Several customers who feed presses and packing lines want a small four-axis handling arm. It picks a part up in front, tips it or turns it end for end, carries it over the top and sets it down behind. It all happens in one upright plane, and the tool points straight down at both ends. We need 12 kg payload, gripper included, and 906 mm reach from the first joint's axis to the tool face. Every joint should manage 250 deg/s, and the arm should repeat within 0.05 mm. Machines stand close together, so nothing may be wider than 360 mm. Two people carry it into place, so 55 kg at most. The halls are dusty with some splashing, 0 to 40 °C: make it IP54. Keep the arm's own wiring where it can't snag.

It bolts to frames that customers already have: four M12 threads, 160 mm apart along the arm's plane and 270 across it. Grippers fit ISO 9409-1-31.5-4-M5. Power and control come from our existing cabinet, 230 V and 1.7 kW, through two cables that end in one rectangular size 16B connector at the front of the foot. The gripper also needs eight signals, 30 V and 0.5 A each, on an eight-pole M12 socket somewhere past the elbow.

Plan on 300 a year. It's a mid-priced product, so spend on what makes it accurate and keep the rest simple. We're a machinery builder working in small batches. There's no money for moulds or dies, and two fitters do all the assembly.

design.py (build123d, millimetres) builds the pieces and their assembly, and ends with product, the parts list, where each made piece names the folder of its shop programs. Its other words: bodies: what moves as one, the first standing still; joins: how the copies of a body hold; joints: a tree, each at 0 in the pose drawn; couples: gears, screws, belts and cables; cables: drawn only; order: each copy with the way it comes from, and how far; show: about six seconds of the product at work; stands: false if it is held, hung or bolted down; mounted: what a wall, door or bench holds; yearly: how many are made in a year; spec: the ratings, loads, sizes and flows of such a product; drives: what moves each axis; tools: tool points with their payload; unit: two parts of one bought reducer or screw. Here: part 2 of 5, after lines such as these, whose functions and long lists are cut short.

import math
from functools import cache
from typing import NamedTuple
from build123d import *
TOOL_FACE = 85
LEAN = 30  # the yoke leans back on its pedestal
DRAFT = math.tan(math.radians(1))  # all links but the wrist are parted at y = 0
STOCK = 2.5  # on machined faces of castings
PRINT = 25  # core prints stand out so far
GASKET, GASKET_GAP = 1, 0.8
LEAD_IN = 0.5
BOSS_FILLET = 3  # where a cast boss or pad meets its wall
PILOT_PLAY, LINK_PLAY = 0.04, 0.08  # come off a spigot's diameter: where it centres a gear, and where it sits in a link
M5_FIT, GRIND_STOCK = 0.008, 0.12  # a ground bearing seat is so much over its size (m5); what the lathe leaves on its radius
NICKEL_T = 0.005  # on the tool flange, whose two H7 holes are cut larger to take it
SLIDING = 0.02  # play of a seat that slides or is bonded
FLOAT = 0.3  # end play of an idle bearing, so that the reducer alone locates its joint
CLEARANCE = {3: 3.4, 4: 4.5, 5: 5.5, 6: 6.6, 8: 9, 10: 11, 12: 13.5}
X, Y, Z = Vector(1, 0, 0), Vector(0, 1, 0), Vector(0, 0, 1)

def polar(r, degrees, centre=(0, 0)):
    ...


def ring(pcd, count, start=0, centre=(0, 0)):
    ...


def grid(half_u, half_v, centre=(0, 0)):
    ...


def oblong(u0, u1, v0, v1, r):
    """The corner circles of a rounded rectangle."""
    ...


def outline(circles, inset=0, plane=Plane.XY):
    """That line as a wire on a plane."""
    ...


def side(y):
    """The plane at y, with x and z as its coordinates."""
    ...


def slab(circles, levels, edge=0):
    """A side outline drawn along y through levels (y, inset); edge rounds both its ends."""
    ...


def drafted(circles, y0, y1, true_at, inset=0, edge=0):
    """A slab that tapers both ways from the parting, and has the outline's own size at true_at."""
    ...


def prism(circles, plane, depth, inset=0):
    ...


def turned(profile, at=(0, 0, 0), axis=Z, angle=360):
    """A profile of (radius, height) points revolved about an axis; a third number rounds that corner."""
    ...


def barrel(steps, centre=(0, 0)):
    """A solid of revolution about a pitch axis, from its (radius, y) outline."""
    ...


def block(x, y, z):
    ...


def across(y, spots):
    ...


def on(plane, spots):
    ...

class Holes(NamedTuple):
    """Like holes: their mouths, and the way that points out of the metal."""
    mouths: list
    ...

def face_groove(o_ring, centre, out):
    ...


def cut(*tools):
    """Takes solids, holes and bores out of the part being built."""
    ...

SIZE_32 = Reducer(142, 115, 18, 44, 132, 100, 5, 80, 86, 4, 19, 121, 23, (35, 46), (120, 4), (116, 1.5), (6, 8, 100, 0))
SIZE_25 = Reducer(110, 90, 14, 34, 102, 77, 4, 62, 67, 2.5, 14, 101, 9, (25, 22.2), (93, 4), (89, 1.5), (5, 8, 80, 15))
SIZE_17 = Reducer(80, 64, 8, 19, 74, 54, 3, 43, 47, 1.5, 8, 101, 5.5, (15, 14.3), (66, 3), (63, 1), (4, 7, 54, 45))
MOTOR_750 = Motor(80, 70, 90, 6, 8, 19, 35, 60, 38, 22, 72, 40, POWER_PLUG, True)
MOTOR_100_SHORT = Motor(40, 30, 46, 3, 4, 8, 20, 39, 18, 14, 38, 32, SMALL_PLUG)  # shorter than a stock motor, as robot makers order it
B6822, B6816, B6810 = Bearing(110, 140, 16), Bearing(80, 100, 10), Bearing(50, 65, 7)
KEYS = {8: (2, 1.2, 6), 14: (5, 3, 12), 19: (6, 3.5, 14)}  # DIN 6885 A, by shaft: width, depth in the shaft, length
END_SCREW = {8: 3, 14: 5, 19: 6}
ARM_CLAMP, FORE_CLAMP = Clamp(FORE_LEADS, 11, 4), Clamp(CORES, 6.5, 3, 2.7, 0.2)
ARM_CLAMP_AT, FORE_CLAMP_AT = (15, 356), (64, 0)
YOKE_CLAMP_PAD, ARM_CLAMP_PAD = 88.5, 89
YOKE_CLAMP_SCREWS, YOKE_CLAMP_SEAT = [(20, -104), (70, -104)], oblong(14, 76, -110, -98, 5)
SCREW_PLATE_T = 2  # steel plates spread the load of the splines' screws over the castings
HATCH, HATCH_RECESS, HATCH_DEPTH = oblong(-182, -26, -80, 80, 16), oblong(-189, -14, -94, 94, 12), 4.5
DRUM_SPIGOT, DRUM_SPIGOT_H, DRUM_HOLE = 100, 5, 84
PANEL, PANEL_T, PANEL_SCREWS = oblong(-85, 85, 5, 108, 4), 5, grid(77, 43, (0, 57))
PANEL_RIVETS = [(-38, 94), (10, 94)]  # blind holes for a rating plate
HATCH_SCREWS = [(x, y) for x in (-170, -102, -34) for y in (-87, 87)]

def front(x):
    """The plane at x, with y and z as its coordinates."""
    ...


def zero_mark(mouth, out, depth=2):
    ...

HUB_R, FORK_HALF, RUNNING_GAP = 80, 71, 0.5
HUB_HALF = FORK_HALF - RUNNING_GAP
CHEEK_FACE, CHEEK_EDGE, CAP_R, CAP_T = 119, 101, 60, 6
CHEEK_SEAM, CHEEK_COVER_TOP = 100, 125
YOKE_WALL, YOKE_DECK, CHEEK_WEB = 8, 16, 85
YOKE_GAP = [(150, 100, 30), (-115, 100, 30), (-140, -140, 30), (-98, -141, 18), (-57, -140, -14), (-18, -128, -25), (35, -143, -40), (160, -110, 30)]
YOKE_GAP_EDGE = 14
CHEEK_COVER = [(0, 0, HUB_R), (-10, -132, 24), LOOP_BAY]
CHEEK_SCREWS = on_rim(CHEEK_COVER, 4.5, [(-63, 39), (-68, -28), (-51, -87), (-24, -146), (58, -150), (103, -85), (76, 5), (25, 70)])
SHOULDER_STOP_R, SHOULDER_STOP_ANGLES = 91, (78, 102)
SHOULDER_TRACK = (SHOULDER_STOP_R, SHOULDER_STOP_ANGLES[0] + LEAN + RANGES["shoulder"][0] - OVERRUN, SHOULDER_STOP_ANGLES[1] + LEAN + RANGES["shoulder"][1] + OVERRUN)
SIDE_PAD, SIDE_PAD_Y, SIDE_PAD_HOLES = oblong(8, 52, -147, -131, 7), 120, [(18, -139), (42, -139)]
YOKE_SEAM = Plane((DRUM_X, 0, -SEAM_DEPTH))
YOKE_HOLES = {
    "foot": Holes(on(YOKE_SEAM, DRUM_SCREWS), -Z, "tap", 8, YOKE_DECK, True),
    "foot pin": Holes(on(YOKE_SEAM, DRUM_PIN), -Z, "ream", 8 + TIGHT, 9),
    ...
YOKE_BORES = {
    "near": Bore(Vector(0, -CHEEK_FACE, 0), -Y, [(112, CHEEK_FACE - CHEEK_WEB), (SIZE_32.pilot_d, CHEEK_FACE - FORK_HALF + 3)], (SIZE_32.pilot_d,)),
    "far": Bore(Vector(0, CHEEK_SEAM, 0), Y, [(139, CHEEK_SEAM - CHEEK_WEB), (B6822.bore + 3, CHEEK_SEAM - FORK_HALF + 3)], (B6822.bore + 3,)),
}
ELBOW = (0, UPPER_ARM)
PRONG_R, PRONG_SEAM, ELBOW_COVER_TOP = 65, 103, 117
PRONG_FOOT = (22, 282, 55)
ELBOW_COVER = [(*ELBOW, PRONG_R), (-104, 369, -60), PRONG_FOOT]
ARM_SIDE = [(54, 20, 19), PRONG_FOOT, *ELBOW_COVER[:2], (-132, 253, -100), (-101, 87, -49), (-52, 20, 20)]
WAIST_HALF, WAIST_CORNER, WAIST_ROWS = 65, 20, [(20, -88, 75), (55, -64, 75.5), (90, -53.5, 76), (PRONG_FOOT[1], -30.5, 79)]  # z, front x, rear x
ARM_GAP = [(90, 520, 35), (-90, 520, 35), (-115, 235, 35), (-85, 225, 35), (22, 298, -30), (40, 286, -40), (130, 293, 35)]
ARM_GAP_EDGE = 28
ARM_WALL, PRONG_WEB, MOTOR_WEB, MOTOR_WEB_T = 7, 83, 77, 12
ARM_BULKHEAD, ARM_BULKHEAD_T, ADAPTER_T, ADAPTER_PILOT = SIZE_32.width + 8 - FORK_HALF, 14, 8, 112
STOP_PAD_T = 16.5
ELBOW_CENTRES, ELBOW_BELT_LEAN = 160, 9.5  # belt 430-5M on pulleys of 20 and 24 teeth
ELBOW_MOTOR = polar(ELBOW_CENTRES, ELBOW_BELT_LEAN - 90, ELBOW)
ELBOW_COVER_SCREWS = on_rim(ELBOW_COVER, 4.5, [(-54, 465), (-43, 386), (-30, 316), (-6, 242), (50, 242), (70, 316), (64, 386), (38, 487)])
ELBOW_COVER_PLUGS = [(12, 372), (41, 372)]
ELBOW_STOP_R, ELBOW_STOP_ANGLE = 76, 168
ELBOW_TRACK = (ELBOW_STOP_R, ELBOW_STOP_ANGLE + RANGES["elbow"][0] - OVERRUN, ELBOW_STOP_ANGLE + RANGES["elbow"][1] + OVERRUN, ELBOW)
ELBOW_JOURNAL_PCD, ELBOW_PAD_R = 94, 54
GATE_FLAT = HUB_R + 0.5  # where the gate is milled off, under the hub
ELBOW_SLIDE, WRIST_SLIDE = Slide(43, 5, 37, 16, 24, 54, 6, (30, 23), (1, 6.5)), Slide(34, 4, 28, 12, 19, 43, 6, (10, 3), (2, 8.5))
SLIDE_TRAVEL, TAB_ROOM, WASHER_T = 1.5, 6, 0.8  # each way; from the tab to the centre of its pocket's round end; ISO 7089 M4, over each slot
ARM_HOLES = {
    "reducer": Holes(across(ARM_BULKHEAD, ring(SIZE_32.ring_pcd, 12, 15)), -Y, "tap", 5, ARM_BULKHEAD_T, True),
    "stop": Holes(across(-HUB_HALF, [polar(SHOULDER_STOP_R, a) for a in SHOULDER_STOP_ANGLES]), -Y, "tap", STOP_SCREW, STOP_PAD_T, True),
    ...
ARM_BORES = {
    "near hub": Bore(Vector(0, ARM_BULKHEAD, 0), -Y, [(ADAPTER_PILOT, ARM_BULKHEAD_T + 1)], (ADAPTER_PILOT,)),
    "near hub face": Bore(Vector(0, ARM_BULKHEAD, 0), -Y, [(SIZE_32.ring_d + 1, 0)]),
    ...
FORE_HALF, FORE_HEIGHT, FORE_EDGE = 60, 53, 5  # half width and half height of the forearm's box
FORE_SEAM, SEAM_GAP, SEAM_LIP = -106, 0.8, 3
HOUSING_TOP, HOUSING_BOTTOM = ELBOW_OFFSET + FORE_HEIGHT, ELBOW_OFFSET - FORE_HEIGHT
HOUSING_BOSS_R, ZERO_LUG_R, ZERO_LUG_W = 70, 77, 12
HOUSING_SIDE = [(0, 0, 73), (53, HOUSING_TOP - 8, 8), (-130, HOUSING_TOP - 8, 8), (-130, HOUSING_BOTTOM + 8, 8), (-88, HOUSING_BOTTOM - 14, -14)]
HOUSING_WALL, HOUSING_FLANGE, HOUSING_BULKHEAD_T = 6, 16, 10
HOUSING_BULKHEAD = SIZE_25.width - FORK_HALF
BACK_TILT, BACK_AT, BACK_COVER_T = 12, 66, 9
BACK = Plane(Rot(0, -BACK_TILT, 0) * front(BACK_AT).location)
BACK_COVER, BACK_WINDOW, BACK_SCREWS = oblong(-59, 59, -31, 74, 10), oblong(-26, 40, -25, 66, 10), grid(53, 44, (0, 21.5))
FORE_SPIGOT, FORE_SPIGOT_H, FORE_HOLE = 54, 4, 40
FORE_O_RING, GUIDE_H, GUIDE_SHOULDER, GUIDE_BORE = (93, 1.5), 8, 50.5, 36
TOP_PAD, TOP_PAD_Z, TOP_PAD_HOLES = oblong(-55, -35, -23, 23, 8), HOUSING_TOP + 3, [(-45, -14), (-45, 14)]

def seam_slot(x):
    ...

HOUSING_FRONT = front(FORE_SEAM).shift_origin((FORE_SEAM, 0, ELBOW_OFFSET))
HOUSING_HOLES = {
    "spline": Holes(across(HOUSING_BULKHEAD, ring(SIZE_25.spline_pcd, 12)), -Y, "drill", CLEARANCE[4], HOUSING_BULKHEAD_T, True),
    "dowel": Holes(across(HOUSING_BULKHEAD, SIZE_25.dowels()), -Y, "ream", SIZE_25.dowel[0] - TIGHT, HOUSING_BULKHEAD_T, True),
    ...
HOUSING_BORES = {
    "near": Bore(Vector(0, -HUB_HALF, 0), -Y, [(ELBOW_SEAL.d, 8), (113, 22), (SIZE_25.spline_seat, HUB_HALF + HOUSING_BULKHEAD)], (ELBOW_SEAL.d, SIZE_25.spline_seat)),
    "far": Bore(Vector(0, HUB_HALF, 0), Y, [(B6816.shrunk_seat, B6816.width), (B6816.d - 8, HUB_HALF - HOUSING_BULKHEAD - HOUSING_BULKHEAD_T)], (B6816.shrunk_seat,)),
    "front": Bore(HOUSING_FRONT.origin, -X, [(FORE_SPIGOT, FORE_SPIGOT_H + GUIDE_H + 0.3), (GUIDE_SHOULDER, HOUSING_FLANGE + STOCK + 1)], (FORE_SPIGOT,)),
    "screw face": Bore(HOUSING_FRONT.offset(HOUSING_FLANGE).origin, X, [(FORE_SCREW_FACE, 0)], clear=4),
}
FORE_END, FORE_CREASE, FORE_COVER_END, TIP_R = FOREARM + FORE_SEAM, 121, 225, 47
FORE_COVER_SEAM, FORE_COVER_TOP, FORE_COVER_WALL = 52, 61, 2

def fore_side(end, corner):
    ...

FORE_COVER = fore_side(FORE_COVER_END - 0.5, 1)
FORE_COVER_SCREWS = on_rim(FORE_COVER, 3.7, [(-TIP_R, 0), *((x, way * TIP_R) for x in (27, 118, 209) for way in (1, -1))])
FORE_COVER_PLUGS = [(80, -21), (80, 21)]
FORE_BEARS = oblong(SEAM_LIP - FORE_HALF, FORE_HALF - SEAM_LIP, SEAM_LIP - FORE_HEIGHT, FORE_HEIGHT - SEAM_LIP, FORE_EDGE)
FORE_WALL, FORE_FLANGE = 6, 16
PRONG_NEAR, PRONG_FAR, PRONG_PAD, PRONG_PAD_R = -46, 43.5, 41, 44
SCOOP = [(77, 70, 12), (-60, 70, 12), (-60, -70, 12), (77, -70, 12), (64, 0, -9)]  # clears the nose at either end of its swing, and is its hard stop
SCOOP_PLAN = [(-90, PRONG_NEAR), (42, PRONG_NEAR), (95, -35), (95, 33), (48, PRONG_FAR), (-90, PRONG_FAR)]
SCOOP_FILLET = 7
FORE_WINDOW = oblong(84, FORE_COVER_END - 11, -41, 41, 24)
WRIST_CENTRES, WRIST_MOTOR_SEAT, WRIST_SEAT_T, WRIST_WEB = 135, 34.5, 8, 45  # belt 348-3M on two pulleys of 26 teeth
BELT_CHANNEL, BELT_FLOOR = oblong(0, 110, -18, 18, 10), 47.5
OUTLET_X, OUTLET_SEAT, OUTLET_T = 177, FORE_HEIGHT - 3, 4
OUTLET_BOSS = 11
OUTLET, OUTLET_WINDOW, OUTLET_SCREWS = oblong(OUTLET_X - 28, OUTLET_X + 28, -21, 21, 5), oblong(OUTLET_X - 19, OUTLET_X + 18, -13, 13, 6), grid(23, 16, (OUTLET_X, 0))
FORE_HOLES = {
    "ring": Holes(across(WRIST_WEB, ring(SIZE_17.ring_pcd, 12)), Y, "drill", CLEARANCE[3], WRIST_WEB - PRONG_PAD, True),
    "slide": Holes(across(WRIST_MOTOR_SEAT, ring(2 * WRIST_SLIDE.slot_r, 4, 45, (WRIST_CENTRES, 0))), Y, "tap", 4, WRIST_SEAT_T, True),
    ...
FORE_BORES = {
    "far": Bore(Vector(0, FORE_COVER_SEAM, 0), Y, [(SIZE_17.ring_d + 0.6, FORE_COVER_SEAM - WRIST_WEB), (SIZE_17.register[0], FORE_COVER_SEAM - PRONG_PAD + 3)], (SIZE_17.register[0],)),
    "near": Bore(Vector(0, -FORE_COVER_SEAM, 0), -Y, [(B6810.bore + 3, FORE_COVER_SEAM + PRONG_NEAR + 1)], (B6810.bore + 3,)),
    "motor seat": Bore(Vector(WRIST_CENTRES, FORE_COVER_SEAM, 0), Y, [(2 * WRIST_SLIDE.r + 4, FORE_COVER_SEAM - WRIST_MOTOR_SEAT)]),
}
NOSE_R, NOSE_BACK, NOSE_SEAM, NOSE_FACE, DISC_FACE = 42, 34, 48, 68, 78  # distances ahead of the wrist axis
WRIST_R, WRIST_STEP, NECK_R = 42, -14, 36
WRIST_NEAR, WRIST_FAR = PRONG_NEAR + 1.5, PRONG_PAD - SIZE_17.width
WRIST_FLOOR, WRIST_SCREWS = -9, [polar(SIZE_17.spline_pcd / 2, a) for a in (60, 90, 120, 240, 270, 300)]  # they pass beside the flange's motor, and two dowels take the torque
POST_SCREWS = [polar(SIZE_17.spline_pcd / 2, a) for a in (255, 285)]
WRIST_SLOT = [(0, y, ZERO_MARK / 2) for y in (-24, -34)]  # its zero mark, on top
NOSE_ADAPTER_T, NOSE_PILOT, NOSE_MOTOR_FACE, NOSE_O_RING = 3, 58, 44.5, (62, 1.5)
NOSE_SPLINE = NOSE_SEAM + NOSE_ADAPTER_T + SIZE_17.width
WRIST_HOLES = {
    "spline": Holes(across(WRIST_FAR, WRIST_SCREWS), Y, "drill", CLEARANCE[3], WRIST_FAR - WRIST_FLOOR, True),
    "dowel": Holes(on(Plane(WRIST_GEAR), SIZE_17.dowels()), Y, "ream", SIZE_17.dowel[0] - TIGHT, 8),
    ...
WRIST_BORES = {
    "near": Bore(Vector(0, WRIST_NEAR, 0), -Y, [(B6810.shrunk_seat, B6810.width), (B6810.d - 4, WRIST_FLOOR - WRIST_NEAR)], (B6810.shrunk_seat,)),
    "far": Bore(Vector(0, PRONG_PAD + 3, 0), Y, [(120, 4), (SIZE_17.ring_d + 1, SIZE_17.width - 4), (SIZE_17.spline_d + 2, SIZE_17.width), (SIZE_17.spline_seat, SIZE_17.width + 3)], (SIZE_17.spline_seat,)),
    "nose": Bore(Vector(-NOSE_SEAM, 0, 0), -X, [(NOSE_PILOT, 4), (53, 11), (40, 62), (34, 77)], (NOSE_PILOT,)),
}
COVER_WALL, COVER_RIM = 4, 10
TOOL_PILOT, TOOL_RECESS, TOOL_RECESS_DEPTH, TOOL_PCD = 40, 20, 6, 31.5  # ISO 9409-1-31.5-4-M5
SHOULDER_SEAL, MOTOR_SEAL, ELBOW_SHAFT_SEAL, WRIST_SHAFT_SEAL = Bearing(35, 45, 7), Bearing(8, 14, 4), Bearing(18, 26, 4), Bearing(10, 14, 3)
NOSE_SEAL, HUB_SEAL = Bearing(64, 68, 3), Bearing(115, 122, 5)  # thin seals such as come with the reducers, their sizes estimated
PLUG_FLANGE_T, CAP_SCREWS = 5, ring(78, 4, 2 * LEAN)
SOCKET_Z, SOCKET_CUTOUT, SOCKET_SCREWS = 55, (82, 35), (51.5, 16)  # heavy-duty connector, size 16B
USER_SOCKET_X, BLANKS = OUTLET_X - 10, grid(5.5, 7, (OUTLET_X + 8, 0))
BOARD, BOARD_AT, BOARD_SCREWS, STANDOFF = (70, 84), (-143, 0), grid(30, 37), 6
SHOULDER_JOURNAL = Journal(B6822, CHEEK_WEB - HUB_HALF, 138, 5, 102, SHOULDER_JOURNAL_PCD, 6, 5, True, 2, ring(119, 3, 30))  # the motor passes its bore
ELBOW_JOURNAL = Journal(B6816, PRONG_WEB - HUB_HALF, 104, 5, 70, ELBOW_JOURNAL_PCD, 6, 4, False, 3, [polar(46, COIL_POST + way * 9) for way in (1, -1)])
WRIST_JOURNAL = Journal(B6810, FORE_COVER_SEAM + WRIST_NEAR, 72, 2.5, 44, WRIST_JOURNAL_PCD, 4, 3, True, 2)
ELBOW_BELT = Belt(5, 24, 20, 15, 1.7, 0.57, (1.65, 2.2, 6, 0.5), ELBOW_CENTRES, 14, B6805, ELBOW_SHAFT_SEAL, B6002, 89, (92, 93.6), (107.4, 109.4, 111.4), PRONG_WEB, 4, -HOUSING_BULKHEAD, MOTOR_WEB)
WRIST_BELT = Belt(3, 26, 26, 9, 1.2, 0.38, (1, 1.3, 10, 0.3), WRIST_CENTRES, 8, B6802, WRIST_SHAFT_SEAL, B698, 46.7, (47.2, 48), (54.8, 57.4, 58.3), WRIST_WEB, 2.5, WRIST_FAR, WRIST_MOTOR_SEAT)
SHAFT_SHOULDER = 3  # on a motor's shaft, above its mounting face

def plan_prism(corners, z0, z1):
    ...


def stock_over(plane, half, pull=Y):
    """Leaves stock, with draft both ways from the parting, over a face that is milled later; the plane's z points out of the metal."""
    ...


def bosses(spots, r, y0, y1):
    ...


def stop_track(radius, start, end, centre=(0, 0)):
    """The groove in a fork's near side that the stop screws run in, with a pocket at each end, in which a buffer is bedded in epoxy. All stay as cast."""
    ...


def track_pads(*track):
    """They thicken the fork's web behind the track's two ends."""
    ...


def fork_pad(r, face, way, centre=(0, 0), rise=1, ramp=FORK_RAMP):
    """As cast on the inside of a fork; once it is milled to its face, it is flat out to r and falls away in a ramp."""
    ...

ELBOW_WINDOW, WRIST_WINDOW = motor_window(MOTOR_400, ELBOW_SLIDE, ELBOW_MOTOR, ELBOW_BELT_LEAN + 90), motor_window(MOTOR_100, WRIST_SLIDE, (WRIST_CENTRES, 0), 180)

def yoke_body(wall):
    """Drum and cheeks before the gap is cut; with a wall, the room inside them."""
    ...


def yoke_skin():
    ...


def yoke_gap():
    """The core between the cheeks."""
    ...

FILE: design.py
@cache
def yoke_core():
    web = CHEEK_WEB + STOCK
    with BuildPart() as core:
        add(yoke_body(YOKE_WALL))
        split(bisect_by=side(CHEEK_SEAM - 8), keep=Keep.TOP)
        add(drafted(CHEEK_COVER, 70, CHEEK_SEAM + PRINT, CHEEK_SEAM, inset=8))
        split(bisect_by=YOKE_SEAM.offset(YOKE_DECK), keep=Keep.TOP)
        cut(slab(YOKE_GAP, [(-web, -YOKE_WALL - 1), (web, -YOKE_WALL - 1)], edge=YOKE_GAP_EDGE + 12))
        cut(*bosses(CHEEK_SCREWS, 6.5, 66, CHEEK_SEAM + PRINT + 1), slab(SIDE_PAD, [(-125, -2), (-107, 0)]), *track_pads(*SHOULDER_TRACK))
        cut(slab(YOKE_CLAMP_SEAT, [(66, -0.5), (YOKE_CLAMP_PAD + STOCK, 0)]))
        add(barrel([(40, -FORK_HALF + STOCK), (40, -web - 2), (54, -web - 2), (53, -CHEEK_FACE - PRINT)]))
        add(barrel([(54, FORK_HALF - STOCK), (54, web + 2)]))
        add(turned([(0, YOKE_DECK + 2), (DRUM_HOLE / 2, YOKE_DECK + 2), (DRUM_HOLE / 2, -PRINT - 5), (0, -PRINT - 5)], YOKE_SEAM.origin))
    return core.part


def spigot_relief(plane, d, height):
    """What is milled off an end face to leave a spigot with a lead-in; the plane's z points out of the metal."""
    r = (d - LINK_PLAY) / 2
    return turned([(0, height), (r - LEAD_IN, height), (r, height - LEAD_IN), (r, 0), (200, 0), (200, 40), (0, 40)], plane.origin, plane.z_dir)


def make_yoke():
    with BuildPart() as yoke:
        add(yoke_skin())
        cut(yoke_gap())
        cut(yoke_core())
        split(bisect_by=side(CHEEK_SEAM), keep=Keep.TOP)
        cut(spigot_relief(Plane(YOKE_SEAM.origin, z_dir=-Z), DRUM_SPIGOT, DRUM_SPIGOT_H), barrel([(HUB_R + 1, -FORK_HALF), (HUB_R + 1, FORK_HALF)]))
        cut(barrel([(HUB_R, -CHEEK_FACE), (HUB_R, -140)]), slab(SIDE_PAD, [(-140, -3), (-SIDE_PAD_Y, -3)]))
        cut(prism(YOKE_CLAMP_SEAT, side(YOKE_CLAMP_PAD), -4, -2), *YOKE_BORES.values())
        cut(*YOKE_HOLES.values())
    return yoke.part


def arm_body(wall, half):
    """Waist and prongs before the gap is cut; with a wall, the room inside them."""
    r = PRONG_FOOT[2] + 1 - wall
    flare = [(r + 68, 44 - wall), (r + 1, 76 - wall, 25), (r - 0.1, half + 1)]
    waist = Solid.make_loft([outline(oblong(x0, x1, -WAIST_HALF, WAIST_HALF, WAIST_CORNER), wall, Plane.XY.offset(z)) for z, x0, x1 in WAIST_ROWS], ruled=True)
    prongs = barrel([*((p[0], -p[1], *p[2:]) for p in flare[::-1]), *flare], PRONG_FOOT[:2])
    widths = waist.fuse(prongs, block((-150, 150), (-half - 2, half + 2), (PRONG_FOOT[1] - 1, 600)))
    return drafted(ARM_SIDE, -half, half, PRONG_SEAM, inset=wall) & widths


@cache
def arm_skin():
    hub = HUB_HALF + STOCK
    with BuildPart() as skin:
        add(arm_body(0, PRONG_SEAM + STOCK))
        add(barrel([(HUB_R, -hub), (HUB_R + hub * DRAFT, 0), (HUB_R, hub)]))
        pad = [(*polar(SHOULDER_STOP_R, a), 12) for a in SHOULDER_STOP_ANGLES]
        add(drafted([pad[0], (0, 50, 53), pad[1], (-18, 66, 12), (18, 66, 12)], -hub, -50, HUB_HALF))
    return skin.part


@cache
def arm_gap():
    """The core between the prongs."""
    with BuildPart() as gap:
        add(drafted(ARM_GAP, -FORK_HALF - 1, FORK_HALF + 1, 0, edge=ARM_GAP_EDGE))
        cut(*(fork_pad(ELBOW_PAD_R, FORK_HALF, way, ELBOW) for way in (1, -1)))
        add(stop_track(*ELBOW_TRACK))
    return gap.part


@cache
def arm_core():
    web, hub, inside = PRONG_WEB + STOCK, HUB_HALF + STOCK + PRINT, HUB_R - ARM_WALL
    with BuildPart() as core:
        add(arm_body(ARM_WALL, PRONG_SEAM + PRINT))
        cut(slab(ARM_GAP, [(-web, -6), (web, -6)], edge=ARM_GAP_EDGE + 16))
        cut(block((-100, 100), (-MOTOR_WEB - STOCK, MOTOR_WEB_T - MOTOR_WEB), (200, 380)), barrel([(HUB_R + 1, -90), (HUB_R + 1, 90)]), block((-45, 45), (-70, STOP_PAD_T - HUB_HALF), (70, 110)))
        cut(*(boss for way in (1, -1) for boss in bosses(ELBOW_COVER_SCREWS, 6, way * 78, way * (PRONG_SEAM + PRINT + 1))))
        cut(slab(ARM_CLAMP.pad(ARM_CLAMP_AT), [(78, -0.5), (ARM_CLAMP_PAD + STOCK, 0)]), *track_pads(*ELBOW_TRACK))
        add(prism(ELBOW_WINDOW, side(-MOTOR_WEB - 5), -MOTOR_WEB_T - 7, STOCK))
        add([barrel([(r, way * (FORK_HALF - STOCK)), (r, way * (web + 2))], ELBOW) for way, r in ((-1, SIZE_25.register[0] / 2 - STOCK), (1, B6816.bore / 2 - 1))])
        seat, back, shoulder = ARM_BULKHEAD - STOCK, ARM_BULKHEAD + ARM_BULKHEAD_T, HUB_HALF - B6822.width - 8
        add(barrel([(73, -hub), (74.5, seat, 2), (ADAPTER_PILOT / 2 - STOCK, seat), (ADAPTER_PILOT / 2 - STOCK, back), (inside, back, 4), (inside, shoulder, 4), (62.5, shoulder), (61.5, hub)]))
        add(prism(oblong(-38, 54, back + 5, shoulder - 2, 10), Plane.XY.offset(45), 55))
    return core.part


def tab_room(slide, centre, lean):
    """The pocket beside a motor's seat for its plate's tab; the wrist's jack pin stands in it."""
    return [(*polar(reach, lean, centre), slide.tab_w / 2 + 3) for reach in (slide.r - 10, slide.tab_at + TAB_ROOM)]


def make_upper_arm():
    with BuildPart() as arm:
        add(arm_skin())
        cut(arm_gap())
        cut(arm_core())
        for way in (1, -1):
            split(bisect_by=Plane((0, way * PRONG_SEAM, 0), z_dir=Y * -way), keep=Keep.TOP)
            cut(barrel([(115, way * HUB_HALF), (115, way * 90)]))
        split(bisect_by=Plane.XY.offset(-GATE_FLAT), keep=Keep.TOP)
        cut(barrel([(ELBOW_PAD_R + 0.8, -FORK_HALF), (ELBOW_PAD_R + 0.8, FORK_HALF)], ELBOW))
        cut(prism(tab_room(ELBOW_SLIDE, ELBOW_MOTOR, ELBOW_BELT_LEAN + 90), side(-MOTOR_WEB), 30), prism(ELBOW_WINDOW, side(MOTOR_WEB_T + 1 - MOTOR_WEB), MOTOR_WEB_T + 2))
        cut(prism(ARM_CLAMP.pad(ARM_CLAMP_AT), side(ARM_CLAMP_PAD), -4, -2), *ARM_BORES.values())
        cut(*ARM_HOLES.values())
    return arm.part


@cache
def housing_skin():
    boss = HUB_HALF + STOCK
    with BuildPart() as skin:
        add(drafted(HOUSING_SIDE, -FORE_HALF, FORE_HALF, FORE_COVER_SEAM, edge=FORE_EDGE))
        for lug in ([(*polar(r, ELBOW_STOP_ANGLE), 14) for r in (ELBOW_STOP_R, 60)], oblong(-ZERO_LUG_W / 2, ZERO_LUG_W / 2, 60, ZERO_LUG_R, 3)):
            add(drafted(lug, -boss, -55, HUB_HALF))
            fillet(edges(Select.NEW), BOSS_FILLET)
        add(barrel([(HOUSING_BOSS_R - 0.5, -boss), (HOUSING_BOSS_R, -50), (HOUSING_BOSS_R, 50), (HOUSING_BOSS_R - 0.5, boss)]))
        add(prism(TOP_PAD, Plane.XY.offset(HOUSING_TOP - 2), TOP_PAD_Z + STOCK - HOUSING_TOP + 2))
        stock_over(Plane(HOUSING_FRONT.origin, z_dir=-X), FORE_HALF)
        stock_over(BACK, HUB_HALF)
    return skin.part


@cache
def housing_core():
    half = FORE_HALF - HOUSING_WALL - 5
    with BuildPart() as core:
        add(slab(HOUSING_SIDE, [(-half, HOUSING_WALL), (half, HOUSING_WALL)]))
        split(bisect_by=front(FORE_SEAM + HOUSING_FLANGE + STOCK), keep=Keep.TOP)
        split(bisect_by=BACK.offset(-HOUSING_WALL - 2), keep=Keep.BOTTOM)
        cut(barrel([(80, -80), (52, HOUSING_BULKHEAD + HOUSING_BULKHEAD_T + STOCK)]))
        add(prism(BACK_WINDOW, BACK.offset(-14), 14 + 2 * STOCK + 2))
        add(barrel([(B6816.d / 2 - 6.5, half - 4), (B6816.d / 2 - 7.5, HUB_HALF + PRINT)]))
        add(turned([(0, -PRINT), (GUIDE_SHOULDER / 2 - STOCK, -PRINT), (GUIDE_SHOULDER / 2 - STOCK, 25), (0, 25)], HOUSING_FRONT.origin, X))
    return core.part


def housing_pocket():
    """The reducer's room as cast, drawn with the pattern."""
    floor = HOUSING_BULKHEAD - STOCK
    return barrel([(54.5, -HUB_HALF - 5), (53.5, -HUB_HALF + 19.5), (43, -HUB_HALF + 19.5), (42, floor)])


def make_elbow_housing():
    with BuildPart() as housing:
        add(housing_skin())
        cut(housing_core())
        for plane in (front(FORE_SEAM), Plane(BACK.origin, z_dir=-BACK.z_dir), side(HUB_HALF), Plane((0, -HUB_HALF, 0), z_dir=Y), Plane((0, 0, TOP_PAD_Z), z_dir=-Z)):
            split(bisect_by=plane, keep=Keep.TOP)
        cut(prism(seam_slot(FORE_SEAM), Plane.XY.offset(HOUSING_TOP - 1), 3), face_groove(FORE_O_RING, HOUSING_FRONT.origin, -X), *HOUSING_BORES.values())
        cut(*HOUSING_HOLES.values())
    return housing.part


@cache
def forearm_skin():
    with BuildPart() as skin:
        add(drafted(fore_side(FORE_END + 30, 10), -FORE_HALF, FORE_HALF, FORE_COVER_SEAM, edge=FORE_EDGE))
        stock_over(front(FORE_END), FORE_HALF)
        cut(*(block((-60, FORE_COVER_END - STOCK), ys, (-60, 60)) for ys in ((FORE_COVER_SEAM + STOCK, 70), (-70, -FORE_COVER_SEAM - STOCK))))
        add(turned([(0, -5), (FORE_SPIGOT / 2 + STOCK, -5), (FORE_SPIGOT / 2 + STOCK, FORE_SPIGOT_H + STOCK), (0, FORE_SPIGOT_H + STOCK)], (FORE_END, 0, 0), X))
    return skin.part


@cache
def forearm_gap():
    """The core between the prongs."""
    with BuildPart() as gap:
        add(drafted(SCOOP, -50, 50, 0) & plan_prism(SCOOP_PLAN, -90, 90))
        fillet([e for e in edges() if e.center().X > SCOOP_PLAN[-2][0] + 1 and abs(e.center().Y) > 30 and abs(e.center().Z) < FORE_HEIGHT], SCOOP_FILLET)
        cut(fork_pad(PRONG_PAD_R - STOCK, PRONG_PAD, 1, rise=STOCK, ramp=1))
    return gap.part


@cache
def forearm_core():
    half = FORE_COVER_SEAM - 9
    with BuildPart() as core:
        add(slab(fore_side(FORE_END - FORE_FLANGE + FORE_WALL, 14), [(-half, FORE_WALL), (half, FORE_WALL)], edge=4))
        cut(slab(SCOOP, [(-60, -FORE_WALL), (60, -FORE_WALL)]))
        cut(block((40, WRIST_CENTRES + 44), (WRIST_MOTOR_SEAT - WRIST_SEAT_T, 60), (-60, 60)), block((OUTLET_X - 30, OUTLET_X + 30), (-22, 22), (OUTLET_SEAT - OUTLET_BOSS, 60)))
        add(drafted(FORE_WINDOW, -FORE_COVER_SEAM - PRINT, -half + 6, FORE_COVER_SEAM))
        add(drafted(FORE_WINDOW, WRIST_MOTOR_SEAT + STOCK, FORE_COVER_SEAM + PRINT, FORE_COVER_SEAM))
        add(prism(WRIST_WINDOW, side(WRIST_MOTOR_SEAT + 5), WRIST_SEAT_T + 7, STOCK))
        add(turned([(0, -FORE_FLANGE - 2), (FORE_HOLE / 2, -FORE_FLANGE - 2), (FORE_HOLE / 2, PRINT + 5), (0, PRINT + 5)], (FORE_END, 0, 0), X))
    return core.part


def make_forearm():
    with BuildPart() as forearm:
        add(forearm_skin())
        cut(forearm_gap())
        cut(forearm_core())
        cut(*(block((-60, FORE_COVER_END), ys, (-60, 60)) for ys in ((FORE_COVER_SEAM, 70), (-70, -FORE_COVER_SEAM))))
        cut(spigot_relief(front(FORE_END), FORE_SPIGOT, FORE_SPIGOT_H), barrel([(PRONG_PAD_R + 1, 30), (PRONG_PAD_R + 1, PRONG_PAD)]))
        cut(prism(OUTLET, Plane.XY.offset(OUTLET_SEAT), 5, -0.5), prism(OUTLET_WINDOW, Plane.XY.offset(OUTLET_SEAT - OUTLET_BOSS - 1), 20))
        cut(prism(BELT_CHANNEL, side(BELT_FLOOR), -10), prism(tab_room(WRIST_SLIDE, (WRIST_CENTRES, 0), 180), side(WRIST_MOTOR_SEAT), -25))
        cut(prism(WRIST_WINDOW, side(WRIST_MOTOR_SEAT + 1), WRIST_SEAT_T + 2))
        cut(prism(FORE_BEARS, front(FORE_END - SEAM_GAP), 2, -10).cut(prism(FORE_BEARS, front(FORE_END - SEAM_GAP), 2)))
        cut(prism(seam_slot(FORE_END), Plane.XY.offset(FORE_HEIGHT - 1), 3), *FORE_BORES.values())
        cut(*FORE_HOLES.values())
    return forearm.part

@cache
def wrist_skin():
    """Parted at z = 0, through both its axes."""
    with BuildPart() as skin:
        add(barrel([(WRIST_R, WRIST_NEAR - 2 * STOCK), (WRIST_R, WRIST_STEP, 3), (NECK_R, WRIST_STEP + 5, 4), (NECK_R, WRIST_FAR + 2 * STOCK)]))
        stock_over(Plane((0, WRIST_FAR + 1.5, 0), z_dir=Y), NECK_R, Z)
        add(turned([(0, NOSE_SEAM + 2 * STOCK), (NOSE_R, NOSE_SEAM + 2 * STOCK), (NOSE_R, NOSE_BACK + 1, 2), (30, NOSE_BACK), (27, 15), (0, 15)], axis=-X))
        stock_over(Plane((0, WRIST_NEAR, 0), z_dir=-Y), WRIST_R, Z)
        stock_over(Plane((-NOSE_SEAM, 0, 0), z_dir=-X), NOSE_R, Z)
    return skin.part


@cache
def wrist_core():
    near = barrel([(B6810.d / 2 - 4.5, WRIST_NEAR - PRINT), (B6810.d / 2 - 4.5, WRIST_FLOOR - STOCK)])
    return near.fuse(turned([(0, NOSE_SEAM + PRINT), (24, NOSE_SEAM + PRINT), (24, NOSE_SEAM - 8.5), (17.5, NOSE_SEAM - 8.5), (17.5, -11.5), (14.5, -11.5), (14.5, -26.5), (0, -26.5)], axis=-X))


def make_wrist_body():
    with BuildPart() as wrist:
        add(wrist_skin())
        split(bisect_by=front(-NOSE_SEAM), keep=Keep.TOP)
        split(bisect_by=Plane((0, WRIST_NEAR, 0), z_dir=Y), keep=Keep.TOP)
        cut(face_groove(NOSE_O_RING, (-NOSE_SEAM, 0, 0), -X), prism(WRIST_SLOT, Plane.XY.offset(WRIST_R - 1), 3), *WRIST_BORES.values())
        cut(*WRIST_HOLES.values())
    return wrist.part


# ---------------------------------------------------------------- covers (x and z as on their link, y out from their land)
def dome(circles, levels, radii):
    """A cover's body: a slab whose edges at the levels above its land are rounded."""
    solid = slab(circles, levels)
    for (y, _), radius in zip(levels[1:], radii):
        solid = solid.fillet(radius, [e for e in solid.edges() if abs(e.bounding_box().min.Y - y) < 0.01 and e.bounding_box().size.Y < 0.01])
    return solid


def notches(spots, seat, top, screw, wider=2):
    return Holes(across(top, spots), Y, "drill", CLEARANCE[screw], top, True, (2 * screw + wider, top - seat))


ELBOW_COVER_H, CHEEK_COVER_H = ELBOW_COVER_TOP - PRONG_SEAM - GASKET_GAP, CHEEK_COVER_TOP - CHEEK_SEAM - GASKET_GAP
FORE_COVER_H = FORE_COVER_TOP - FORE_COVER_SEAM - GASKET_GAP
ELBOW_COVER_HOLES = {"rim": notches(ELBOW_COVER_SCREWS, 2.7, ELBOW_COVER_H, 4), "plug": Holes(across(ELBOW_COVER_H, ELBOW_COVER_PLUGS), Y, "tap", 5, 10, True, (11, 2.6))}
CHEEK_COVER_HOLES = {"rim": notches(CHEEK_SCREWS, 8.2, CHEEK_COVER_H, 4)}
BACK_COVER_HOLES = {"rim": notches(BACK_SCREWS, 2.7, BACK_COVER_T, 4, 0)}
FORE_COVER_HOLES = {"rim": notches(FORE_COVER_SCREWS, 4.2, FORE_COVER_H, 3), "plug": Holes(across(FORE_COVER_H, FORE_COVER_PLUGS), Y, "tap", 5, FORE_COVER_H, True, (11, 2.6))}
FORE_COVER_RIM, PLUG_BOSS_R = 9, 7


UNDER_LAND = -STOCK - 8  # where the print of a cover's core ends


@cache
def elbow_cover_mould():
    """The skin as cast, and the core."""
    with BuildPart() as core:
        add(dome(ELBOW_COVER, [(UNDER_LAND, COVER_RIM), (3.5, COVER_RIM + 0.5), (ELBOW_COVER_H - COVER_WALL, 21)], (3, 6)))
        cut(*(barrel([(7.5, ELBOW_COVER_H - 10), (8, ELBOW_COVER_H)], spot) for spot in ELBOW_COVER_PLUGS))
    return dome(ELBOW_COVER, [(-STOCK, -0.3), (4.5, 0.5), (ELBOW_COVER_H, 19)], (5, 10)), core.part


@cache
def cheek_cover_mould():
    with BuildPart() as core:
        add(dome(CHEEK_COVER, [(UNDER_LAND, 7), (13, 7.5), (CHEEK_COVER_H - COVER_WALL, 15)], (3, 3)))
        cut(*(barrel([(7.5, -STOCK), (8, CHEEK_COVER_H)], spot) for spot in CHEEK_SCREWS))
    return dome(CHEEK_COVER, [(-STOCK, -0.3), (12, 0.5), (CHEEK_COVER_H, 13)], (6, 6)), core.part


@cache
def back_cover_mould():
    return dome(BACK_COVER, [(-STOCK, 0), (BACK_COVER_T, 0.5)], (7,)), dome(oblong(-47, 47, -22, 66, 10), [(UNDER_LAND, 0), (BACK_COVER_T - COVER_WALL - 1, 1)], (3,))


def faced_cover(mould, holes):
    skin, core = mould
    with BuildPart() as cover:
        add(skin)
        cut(core)
        split(bisect_by=side(0), keep=Keep.BOTTOM)
        cut(*holes.values())
    return cover.part


def make_far_elbow_cover():
    return faced_cover(elbow_cover_mould(), ELBOW_COVER_HOLES)


def make_near_elbow_cover():
    with BuildPart() as cover:
        mirror(make_far_elbow_cover(), Plane.XZ)
    return cover.part


def make_cheek_cover():
    return faced_cover(cheek_cover_mould(), CHEEK_COVER_HOLES)


def make_back_cover():
    return faced_cover(back_cover_mould(), BACK_COVER_HOLES)


def fore_cover_pocket():
    with BuildSketch() as pocket:
        add(Face(outline(fore_side(FORE_COVER_END, 15), FORE_COVER_RIM)))
        for x, z in FORE_COVER_PLUGS:
            with Locations((x, z)):
                Circle(PLUG_BOSS_R, mode=Mode.SUBTRACT)
    return pocket.sketch


def make_forearm_cover():
    with BuildPart() as cover:
        add(dome(fore_side(FORE_COVER_END + 20, 10), [(0, 0), (FORE_COVER_H, 0)], (FORE_EDGE,)))
        split(bisect_by=front(FORE_COVER_END - 0.5), keep=Keep.BOTTOM)
        extrude(side(0) * fore_cover_pocket(), FORE_COVER_H - FORE_COVER_WALL, dir=Y, mode=Mode.SUBTRACT)
        cut(*FORE_COVER_HOLES.values())
    return cover.part


CAP_HOLES = Holes(on(Plane.XY.offset(CAP_T), CAP_SCREWS), Z, "drill", CLEARANCE[3], CAP_T, True, (6.8,))
CAP_PROFILE = [(0, 0), (CAP_R, 0), (CAP_R, CAP_T - 4), (CAP_R - 9, CAP_T), (0, CAP_T)]
PLUG_WELL_R = 34


def lathe_piece(profile, *holes):
    """A piece revolved from its (radius, z) profile, then drilled."""
    with BuildPart() as piece:
        with BuildSketch(Plane.XZ):
            Polygon(*profile, align=None)
        revolve(axis=Axis.Z)
        if holes:
            cut(*holes)
    return piece.part


def make_shoulder_cap():
    return lathe_piece(CAP_PROFILE, CAP_HOLES)


def make_cap_gasket():
    """Lies on the cheek and on the pilot plug, all round the cap's screws."""
    with BuildPart() as rubber:
        with BuildSketch():
            Circle(CAP_R - 0.3)
            Circle(PLUG_WELL_R, mode=Mode.SUBTRACT)
            with Locations(*CAP_SCREWS):
                Circle(CLEARANCE[3] / 2, mode=Mode.SUBTRACT)
        extrude(amount=GASKET)
    return rubber.part


def flat(z, spots):
    return on(Plane.XY.offset(z), spots)


def spigot(d, tip, root, play=PILOT_PLAY):
    """Profile points of a pilot from its chamfered tip to its root."""
    r, lead = (d - play) / 2, math.copysign(LEAD_IN, root - tip)
    return [(r - LEAD_IN, tip), (r, tip + lead), (r, root)]


def seat(d, mouth, floor):
    """Profile points of a bore from its chamfered mouth to its floor."""
    return [(d / 2 + LEAD_IN, mouth), (d / 2, mouth + math.copysign(LEAD_IN, floor - mouth)), (d / 2, floor)]


def sealed_spigot(d, o_ring, floor, root, play=PILOT_PLAY):
    """A pilot that stops just short of its bore's floor. An O-ring is stretched over the step at its tip, goes in with it, and is squeezed on that floor."""
    step = floor + 0.76 * o_ring[1]
    return [(o_ring[0] / 2, floor + SPIGOT_GAP), (o_ring[0] / 2, step), *spigot(d, step, root, play)]


SPIGOT_GAP, PLUG_O_RING, DRAIN_R = 0.1, (82, 1.5), 24
PLUG_SEAT, PLUG_FLOOR, PLUG_TOP = FORK_HALF - CHEEK_WEB - SIZE_32.pilot_h, -4, CHEEK_FACE - CHEEK_WEB
PLUG_TIP = PLUG_SEAT + SPIGOT_GAP
PLUG_PROFILE = [(0, PLUG_TIP), *sealed_spigot(SIZE_32.pilot_d, PLUG_O_RING, PLUG_SEAT, 0, LINK_PLAY), (55.5, 0), (55.5, PLUG_FLANGE_T), (44, PLUG_FLANGE_T), (44, PLUG_TOP),
                (PLUG_WELL_R, PLUG_TOP), (PLUG_WELL_R, PLUG_FLOOR), (0, PLUG_FLOOR)]
PLUG_HOLES = [Holes(flat(PLUG_FLANGE_T, ring(SIZE_32.spline_pcd, 12, 15)), Z, "drill", CLEARANCE[5], PLUG_FLANGE_T, True), Holes(flat(PLUG_TOP, CAP_SCREWS), Z, "tap", 3, 8),
              Holes(flat(PLUG_FLOOR, [(0, 0)]), Z, "tap", 16, PLUG_FLOOR - PLUG_TIP, True), Holes(flat(PLUG_FLOOR, [polar(DRAIN_R, LEAN - 90)]), Z, "tap", 8, PLUG_FLOOR - PLUG_TIP, True),
              Holes(flat(PLUG_FLANGE_T, SIZE_32.dowels(LEAN)), Z, "drill", CLEARANCE[SIZE_32.dowel[0]], PLUG_FLANGE_T, True)]


def make_pilot_plug():
    """Centres the shoulder reducer in the near cheek and carries the cap. The gear runs in oil: the middle port fills it, sets the level and
    lets a key to the motor's end screw; the lower one drains it."""
    return lathe_piece(PLUG_PROFILE, *PLUG_HOLES)


def adapter_tip(gear):
    return SPIGOT_GAP - gear.register[1]


def adapter_profile(gear, flange_t, pilot, motor_face, motor, seal):
    """z = 0 on the reducer's outer ring, in whose register it is centred; the motor stands on the +z side."""
    bore, tip = seal.bore / 2 + 1.5, adapter_tip(gear)
    return [*sealed_spigot(gear.register[0], gear.o_ring, -gear.register[1], 0), (gear.ring_d / 2, 0), (gear.ring_d / 2, flange_t), *spigot(pilot, motor_face, flange_t, LINK_PLAY)[::-1],
            *seat(motor.pilot, motor_face, motor_face - 3.2), (bore, motor_face - 3.2), (bore, tip + seal.width), *seat(seal.d, tip, tip + seal.width)[::-1]]


def adapter_holes(gear, flange_t, motor, motor_face, blind=0):
    return [Holes(flat(flange_t, ring(gear.ring_pcd, 12, 15)), Z, "drill", CLEARANCE[gear.screw], flange_t, True),
            Holes(flat(motor_face, ring(motor.pcd, 4, 45)), Z, "tap", motor.screw, blind or motor_face - adapter_tip(gear), not blind)]


SHOULDER_MOTOR_FACE, FLANGE_MOTOR_FACE = 14, NOSE_SEAM + NOSE_ADAPTER_T - NOSE_MOTOR_FACE
SHOULDER_ADAPTER_PROFILE = adapter_profile(SIZE_32, ADAPTER_T, ADAPTER_PILOT, SHOULDER_MOTOR_FACE, MOTOR_750, SHOULDER_SEAL)
FLANGE_ADAPTER_PROFILE = adapter_profile(SIZE_17, NOSE_ADAPTER_T, NOSE_PILOT, FLANGE_MOTOR_FACE, MOTOR_100_SHORT, MOTOR_SEAL)
SHOULDER_ADAPTER_HOLES = adapter_holes(SIZE_32, ADAPTER_T, MOTOR_750, SHOULDER_MOTOR_FACE, 11.5)
FLANGE_ADAPTER_HOLES = adapter_holes(SIZE_17, NOSE_ADAPTER_T, MOTOR_100_SHORT, FLANGE_MOTOR_FACE)


def make_shoulder_adapter():
    return lathe_piece(SHOULDER_ADAPTER_PROFILE, *SHOULDER_ADAPTER_HOLES)


def make_flange_adapter():
    return lathe_piece(FLANGE_ADAPTER_PROFILE, *FLANGE_ADAPTER_HOLES)


SLEEVE_FLANGE, BARB, BARB_LENGTH = (2, 1.5), 0.3, 2


def journal_profile(j):
    r, tip, shoulder = (j.bearing.bore - SLIDING) / 2, -j.neck - j.bearing.width, FLOAT - j.neck
    floor = j.flange_t - SLEEVE_FLANGE[1]
    recess = [(j.bore / 2 + SLEEVE_FLANGE[0], z) for z in (j.flange_t, floor)]
    return [(r - LEAD_IN, tip), (r, tip + LEAD_IN), (r, shoulder), *spigot(j.bearing.bore + 3, shoulder, 0, LINK_PLAY), (j.flange_d / 2, 0), (j.flange_d / 2, j.flange_t),
            *recess, *seat(j.bore, floor, tip)]


def journal_holes(j):
    return Holes(flat(j.flange_t, ring(j.pcd, j.count, 45 * (j.count == 4))), Z, "drill", CLEARANCE[j.screw], j.flange_t, True, (round(2.24 * j.screw + 0.1, 1),) if j.sunk else ())


def holder_holes(j):
    return Holes(flat(j.flange_t, [(x, -z) for x, z in j.holder]), Z, "tap", 3, j.flange_t, True)


def make_shoulder_journal():
    return lathe_piece(journal_profile(SHOULDER_JOURNAL), journal_holes(SHOULDER_JOURNAL), holder_holes(SHOULDER_JOURNAL))


def make_elbow_journal():
    return lathe_piece(journal_profile(ELBOW_JOURNAL), journal_holes(ELBOW_JOURNAL), holder_holes(ELBOW_JOURNAL))


def make_wrist_journal():
    return lathe_piece(journal_profile(WRIST_JOURNAL), journal_holes(WRIST_JOURNAL))


def sleeve_shank(j):
    """Its radius, and where it meets the barb and the flange."""
    return j.bore / 2 - 0.05, -j.neck - j.bearing.width - 0.2, j.flange_t - SLEEVE_FLANGE[1]


def sleeve_profile(j, shank=True):
    """A slippery lining that keeps the leads off the journal's steel; its barb snaps out behind the journal's tip."""
    (r, catch, seat_z), barb, inner, rim = sleeve_shank(j), j.bore / 2 + BARB, j.bore / 2 - j.lining, j.bore / 2 + SLEEVE_FLANGE[0] - 0.1
    tip, middle = catch - BARB_LENGTH, [(r, catch), (r, seat_z)] if shank else [(barb, seat_z)]
    return [(r - LEAD_IN, tip), (barb, catch - 0.3), (barb, catch), *middle, (rim, seat_z), (rim, j.flange_t), (inner + 2, j.flange_t), (inner, j.flange_t - 2), (inner, tip + 1), (inner + 1, tip)]


def make_shoulder_sleeve():
    return lathe_piece(sleeve_profile(SHOULDER_JOURNAL))


def make_elbow_sleeve():
    return lathe_piece(sleeve_profile(ELBOW_JOURNAL))


def make_wrist_sleeve():
    return lathe_piece(sleeve_profile(WRIST_JOURNAL))


RELIEF = 0.4  # behind a bearing, so that the shoulder touches its outer ring only


def bearing_seat(b, mouth, floor):
    return [*seat(b.d + SLIDING, mouth, floor), (b.d / 2 - 1.5, floor), (b.d / 2 - 1.5, floor + math.copysign(RELIEF, floor - mouth))]


def housing_profile(belt, gear):
    """The input shaft's housing: z = 0 on the prong's web, the pulley on the +z side. Its pilot passes the prong into the reducer's register.
    The two bearings go in from opposite ends, one beside the wave generator and one beside the belt, and hold the shaft both ways."""
    inner, outer = belt.spline + gear.hub[1] - belt.web, belt.hub - belt.outer.width - belt.web
    tip, top, nose, recess = inner - belt.inner.width, belt.hub - belt.web, belt.inner.d / 2 + 4, belt.tip_r(belt.teeth) + 4
    pilot = sealed_spigot(gear.register[0], gear.o_ring, belt.spline + gear.width - gear.register[1] - belt.web, 0)
    boss = [(belt.outer.d / 2 + 5 if top > belt.housing_t else recess, z) for z in (belt.housing_t, top)]
    way, seal_floor = belt.seal.bore / 2 + 0.5, inner + RELIEF + belt.seal.width
    return [(nose, tip), (nose, pilot[0][1]), *pilot, (gear.ring_d / 2, 0), (gear.ring_d / 2, belt.housing_t), *boss, *bearing_seat(belt.outer, top, outer),
            (way, outer - RELIEF), (way, seal_floor), *seat(belt.seal.d, inner + RELIEF, seal_floor)[::-1], *bearing_seat(belt.inner, tip, inner)[::-1]]


def housing_holes(belt, gear):
    return Holes(flat(belt.housing_t, ring(gear.ring_pcd, 12)), Z, "drill", CLEARANCE[gear.screw], belt.housing_t, True)


def make_elbow_input_housing():
    return lathe_piece(housing_profile(ELBOW_BELT, SIZE_25), housing_holes(ELBOW_BELT, SIZE_25))


def make_wrist_input_housing():
    return lathe_piece(housing_profile(WRIST_BELT, SIZE_17), housing_holes(WRIST_BELT, SIZE_17))


def keyway(shaft, z):
    """The room of a key whose middle is at z, on the +x side of a shaft."""
    width, depth, length = KEYS[shaft]
    with BuildPart() as slot:
        with BuildSketch(Plane((shaft / 2 - depth, 0, z), x_dir=Z, z_dir=X)):
            SlotOverall(length, width)
        extrude(amount=width)
    return slot.part


def shaft_keys(belt, gear):
    """The middles of an input shaft's two keys; z is the distance from the arm's middle plane."""
    reach = KEYS[belt.shaft][2] / 2 + 0.6
    return belt.spline + gear.shaft_end + reach, belt.cap[0] - 0.3 - reach


def ground_seats(belt, gear):
    """Diameter and ends of the collar that the seal runs on, hardened and plunge ground without lead; of the outer bearing's seat; and of the pulley's."""
    shoulder, step = belt.hub - belt.outer.width, belt.hub - 0.3
    return (belt.seal.bore, belt.spline + gear.hub[1] + 0.3, shoulder), (belt.outer.bore + M5_FIT, shoulder, step), (belt.shaft - 0.01, step, belt.cap[0] - 0.3)


def shaft_profile(belt, gear, stock=0):
    """The outer bearing is clamped against the collar."""
    (collar_d, collar, shoulder), (seat_d, _, step), (d, _, end) = ground_seats(belt, gear)
    r, start, edge = d / 2, belt.spline + gear.shaft_end, 0.3 + stock
    collar_r, seat_r, end_r = collar_d / 2 + stock, seat_d / 2 + stock, r + stock
    return [(0, start), (r - 0.3, start), (r, start + 0.3), (r, collar), (collar_r - edge, collar), (collar_r, collar + edge), (collar_r, shoulder - edge), (collar_r - edge, shoulder),
            (seat_r, shoulder), (seat_r, step - LEAD_IN), (end_r, step), (end_r, end - edge), (end_r - edge, end), (0, end)]


def shaft_holes(belt, gear):
    screw = END_SCREW[belt.shaft]
    return [Holes([Vector(0, 0, z)], Z * way, "tap", screw, 2.5 * screw) for z, way in ((belt.spline + gear.shaft_end, -1), (belt.cap[0] - 0.3, 1))]


def input_shaft(belt, gear):
    return lathe_piece(shaft_profile(belt, gear), *shaft_holes(belt, gear), *(keyway(belt.shaft, z) for z in shaft_keys(belt, gear)))


def make_elbow_input_shaft():
    return input_shaft(ELBOW_BELT, SIZE_25)


def make_wrist_input_shaft():
    return input_shaft(WRIST_BELT, SIZE_17)


def hub_keyway(shaft, z0, z1):
    width, depth, _ = KEYS[shaft]
    return block((0, shaft / 2 + width - depth + 0.2), (-width / 2, width / 2), (z0, z1))


def cap_boss(belt):
    return round(belt.shaft * 0.72)


def pulley_profile(belt, teeth):
    hub_r, tip_r = belt.outer.bore / 2 + 1.6 + (belt.shaft > 8), belt.tip_r(teeth)
    return [(belt.shaft / 2, belt.hub), (hub_r, belt.hub), (hub_r, belt.flange[0]), (tip_r + 2.5, belt.flange[0]), (tip_r + 2.5, belt.flange[1]), (tip_r, belt.flange[1]),
            (tip_r, belt.cap[1]), (cap_boss(belt), belt.cap[1]), (cap_boss(belt), belt.cap[0]), (belt.shaft / 2, belt.cap[0])]


def tooth_gap(belt, teeth):
    """One HTD groove (ISO 13050) on +x: a round root, and flanks that open outward."""
    r, depth, flank, _ = belt.groove
    root = belt.tip_r(teeth) - depth + r
    return [(root, 0, r), (root + 2 * depth, 0, r + 2 * depth * math.sin(math.radians(flank)))]


def pulley(belt, teeth):
    tip_r = belt.tip_r(teeth)
    with BuildSketch() as toothed:
        Circle(tip_r)
        with PolarLocations(0, teeth):
            add(Face(outline(tooth_gap(belt, teeth))), mode=Mode.SUBTRACT)
        fillet([v for v in vertices() if math.hypot(v.X, v.Y) > tip_r - 0.01], belt.groove[3])
    with BuildPart() as wheel:
        add(lathe_piece(pulley_profile(belt, teeth)))
        with BuildSketch(Plane.XY.offset(belt.flange[1])):
            Circle(tip_r + 1)
            add(toothed.sketch, mode=Mode.SUBTRACT)
        extrude(amount=belt.width + 2, mode=Mode.SUBTRACT)
        cut(hub_keyway(belt.shaft, belt.hub - 1, belt.cap[0] + 1))
    return wheel.part


def make_elbow_pulley():
    return pulley(ELBOW_BELT, ELBOW_BELT.teeth)


def make_elbow_motor_pulley():
    return pulley(ELBOW_BELT, ELBOW_BELT.motor_teeth)


def make_wrist_pulley():
    return pulley(WRIST_BELT, WRIST_BELT.teeth)


def pulley_cap_profile(belt):
    """Clamps a pulley on its shaft, and is its outer flange."""
    screw, boss, rim = END_SCREW[belt.shaft], cap_boss(belt) - 0.1, belt.tip_r(belt.teeth) + 2.5
    r, head = CLEARANCE[screw] / 2, 1.12 * screw + 0.05
    return [(r, belt.cap[0]), (boss - 0.4, belt.cap[0]), (boss, belt.cap[0] + 0.4), (boss, belt.cap[1] + 0.1), (rim, belt.cap[1] + 0.1), (rim, belt.cap[2]), (head, belt.cap[2]), (r, belt.cap[2] - head + r)]


def make_elbow_pulley_cap():
    return lathe_piece(pulley_cap_profile(ELBOW_BELT))


def make_wrist_pulley_cap():
    return lathe_piece(pulley_cap_profile(WRIST_BELT))


def spacer_profile(belt):
    r, z = belt.shaft / 2 + 0.05, belt.motor_face + SHAFT_SHOULDER
    return [(r, z), (r + 2.45, z), (r + 2.45, belt.hub), (r, belt.hub)]


def make_elbow_spacer():
    return lathe_piece(spacer_profile(ELBOW_BELT))


def make_wrist_spacer():
    return lathe_piece(spacer_profile(WRIST_BELT))


NOSE_RING_FLOOR = NOSE_SPLINE - SIZE_17.spline_h
NOSE_RING_PROFILE = [(NOSE_R, NOSE_SEAM + 0.3), (NOSE_R, NOSE_FACE - 1), (NOSE_R - 1, NOSE_FACE), *seat(NOSE_SEAL.d, NOSE_FACE, NOSE_FACE - NOSE_SEAL.width), (NOSE_SEAL.bore / 2 + 0.5, NOSE_FACE - NOSE_SEAL.width),
                     (NOSE_SEAL.bore / 2 + 0.5, NOSE_RING_FLOOR), *seat(SIZE_17.ring_d + PILOT_PLAY, NOSE_SEAM + 0.3, NOSE_RING_FLOOR)[::-1]]
NOSE_RING_HOLES = Holes(flat(NOSE_FACE, ring(SIZE_17.ring_pcd, 12, 15)), Z, "drill", CLEARANCE[3], NOSE_FACE - NOSE_RING_FLOOR, True)
TOOL_TIP = NOSE_SPLINE - SIZE_17.pilot_h + 0.2
TOOL_PROFILE = [(0, NOSE_SPLINE), (SIZE_17.pilot_d / 2 - 4, NOSE_SPLINE), (SIZE_17.pilot_d / 2 - 4, TOOL_TIP), *spigot(SIZE_17.pilot_d, TOOL_TIP, NOSE_SPLINE), (SIZE_17.spline_d / 2, NOSE_SPLINE), (SIZE_17.spline_d / 2, DISC_FACE - 0.5),
                (SIZE_17.spline_d / 2 - 0.5, DISC_FACE), *spigot(TOOL_PILOT, TOOL_FACE, DISC_FACE)[::-1], *seat(TOOL_RECESS + 2 * NICKEL_T, TOOL_FACE, TOOL_FACE - TOOL_RECESS_DEPTH), (0, TOOL_FACE - TOOL_RECESS_DEPTH)]
TOOL_HOLES = [Holes(flat(DISC_FACE, ring(SIZE_17.spline_pcd, 12)), Z, "drill", CLEARANCE[3], DISC_FACE - NOSE_SPLINE, True, (6, 3.5)),
              Holes(flat(TOOL_FACE, ring(TOOL_PCD, 4, 45)), Z, "tap", 5, 8), Holes(flat(TOOL_FACE, [(TOOL_PCD / 2, 0)]), Z, "ream", 5 + 2 * NICKEL_T, 7)]
NOSE_RING_MARK, TOOL_MARK = zero_mark((NOSE_R - 4, 0, NOSE_FACE), Z, 1), zero_mark((SIZE_17.spline_d / 2, 0, NOSE_FACE + 4), X, 1)  # on top, in line with the tool's pin


def make_nose_ring():
    return lathe_piece(NOSE_RING_PROFILE, NOSE_RING_HOLES, NOSE_RING_MARK)


def make_tool_flange():
    return lathe_piece(TOOL_PROFILE, *TOOL_HOLES, TOOL_MARK)


# ---------------------------------------------------------------- sheet parts (flat on z = 0)
class Blank(NamedTuple):
    """A flat piece: its outline and windows as (circles, inset), and its round holes as (spots, diameter)."""
    thickness: float
    rim: tuple
    windows: tuple = ()
    holes: tuple = ()
    drilled: tuple = ()


def sheet_piece(blank):
    with BuildPart() as piece:
        with BuildSketch():
            add(Face(outline(*blank.rim)))
            for window in blank.windows:
                add(Face(outline(*window)), mode=Mode.SUBTRACT)
            for spots, d in blank.holes:
                with Locations(*spots):
                    Circle(d / 2, mode=Mode.SUBTRACT)
        extrude(amount=blank.thickness)
        if blank.drilled:
            cut(*blank.drilled)
    return piece.part


def gasket(circles, window, spots, screw):
    return Blank(GASKET, (circles, 0.3), (window,), ((spots, CLEARANCE[screw]),))


HATCH_T, SOCKET_HOLES = 3, grid(*SOCKET_SCREWS, (0, SOCKET_Z))
HATCH_PLATE = [(u, v, r - 0.5) for u, v, r in HATCH_RECESS]
BOARD_POSTS = [(BOARD_AT[0] + u, BOARD_AT[1] + v) for u, v in BOARD_SCREWS]
BLANKS_OF = {
    "panel": Blank(PANEL_T, (PANEL, 0), ((oblong(-SOCKET_CUTOUT[0] / 2, SOCKET_CUTOUT[0] / 2, SOCKET_Z - SOCKET_CUTOUT[1] / 2, SOCKET_Z + SOCKET_CUTOUT[1] / 2, 2), 0),),
                   ((PANEL_SCREWS, CLEARANCE[4]),), (Holes(flat(PANEL_T, SOCKET_HOLES), Z, "tap", 4, PANEL_T, True), Holes(flat(0, PANEL_RIVETS), -Z, "drill", 3, 2.5, point=118))),
    "hatch": Blank(HATCH_T, (HATCH_PLATE, 0), drilled=(Holes(flat(0, HATCH_SCREWS), -Z, "drill", CLEARANCE[4], HATCH_T, True, (9,)),)),
    "outlet plate": Blank(OUTLET_T, (OUTLET, 0), holes=((OUTLET_SCREWS, CLEARANCE[3]), ([(USER_SOCKET_X, 0)], 12.2)), drilled=(Holes(flat(OUTLET_T, BLANKS), Z, "tap", 4, OUTLET_T, True),)),
    "panel gasket": gasket(PANEL, (oblong(-69, 69, 21, 97, 10), 0), PANEL_SCREWS, 4),
    "hatch gasket": gasket(HATCH_PLATE, (HATCH, 0), HATCH_SCREWS, 4),
    "outlet gasket": gasket(OUTLET, (OUTLET_WINDOW, 0), OUTLET_SCREWS, 3),
    "cheek gasket": gasket(CHEEK_COVER, (CHEEK_COVER, COVER_RIM), CHEEK_SCREWS, 4),
    "elbow gasket": gasket(ELBOW_COVER, (ELBOW_COVER, COVER_RIM), ELBOW_COVER_SCREWS, 4),
    "back gasket": gasket(BACK_COVER, (BACK_WINDOW, 0), BACK_SCREWS, 4),
    "forearm gasket": gasket(FORE_COVER, (fore_side(FORE_COVER_END, 15), FORE_COVER_RIM - 1), FORE_COVER_SCREWS, 3),
}


def make_panel():
    return sheet_piece(BLANKS_OF["panel"])


def make_hatch():
    return sheet_piece(BLANKS_OF["hatch"])


def make_outlet_plate():
    return sheet_piece(BLANKS_OF["outlet plate"])


def make_panel_gasket():
    return sheet_piece(BLANKS_OF["panel gasket"])


def make_hatch_gasket():
    return sheet_piece(BLANKS_OF["hatch gasket"])


def make_outlet_gasket():
    return sheet_piece(BLANKS_OF["outlet gasket"])


def make_cheek_gasket():
    return sheet_piece(BLANKS_OF["cheek gasket"])


def make_elbow_gasket():
    return sheet_piece(BLANKS_OF["elbow gasket"])


def make_back_gasket():
    return sheet_piece(BLANKS_OF["back gasket"])


def make_forearm_gasket():
    return sheet_piece(BLANKS_OF["forearm gasket"])


SCREW_RING_W = 11
SCREW_PLATE_ARC, SCREW_PLATE_W, SCREW_PLATE_HOLES = (238, 302), 6.8, [*WRIST_SCREWS[3:], *POST_SCREWS]


def make_elbow_screw_ring():
    with BuildPart() as plate:
        with BuildSketch():
            Circle((SIZE_25.spline_pcd + SCREW_RING_W) / 2)
            Circle((SIZE_25.spline_pcd - SCREW_RING_W) / 2, mode=Mode.SUBTRACT)
            with PolarLocations(SIZE_25.spline_pcd / 2, 12):
                Circle(CLEARANCE[4] / 2, mode=Mode.SUBTRACT)
        extrude(amount=SCREW_PLATE_T)
    return plate.part
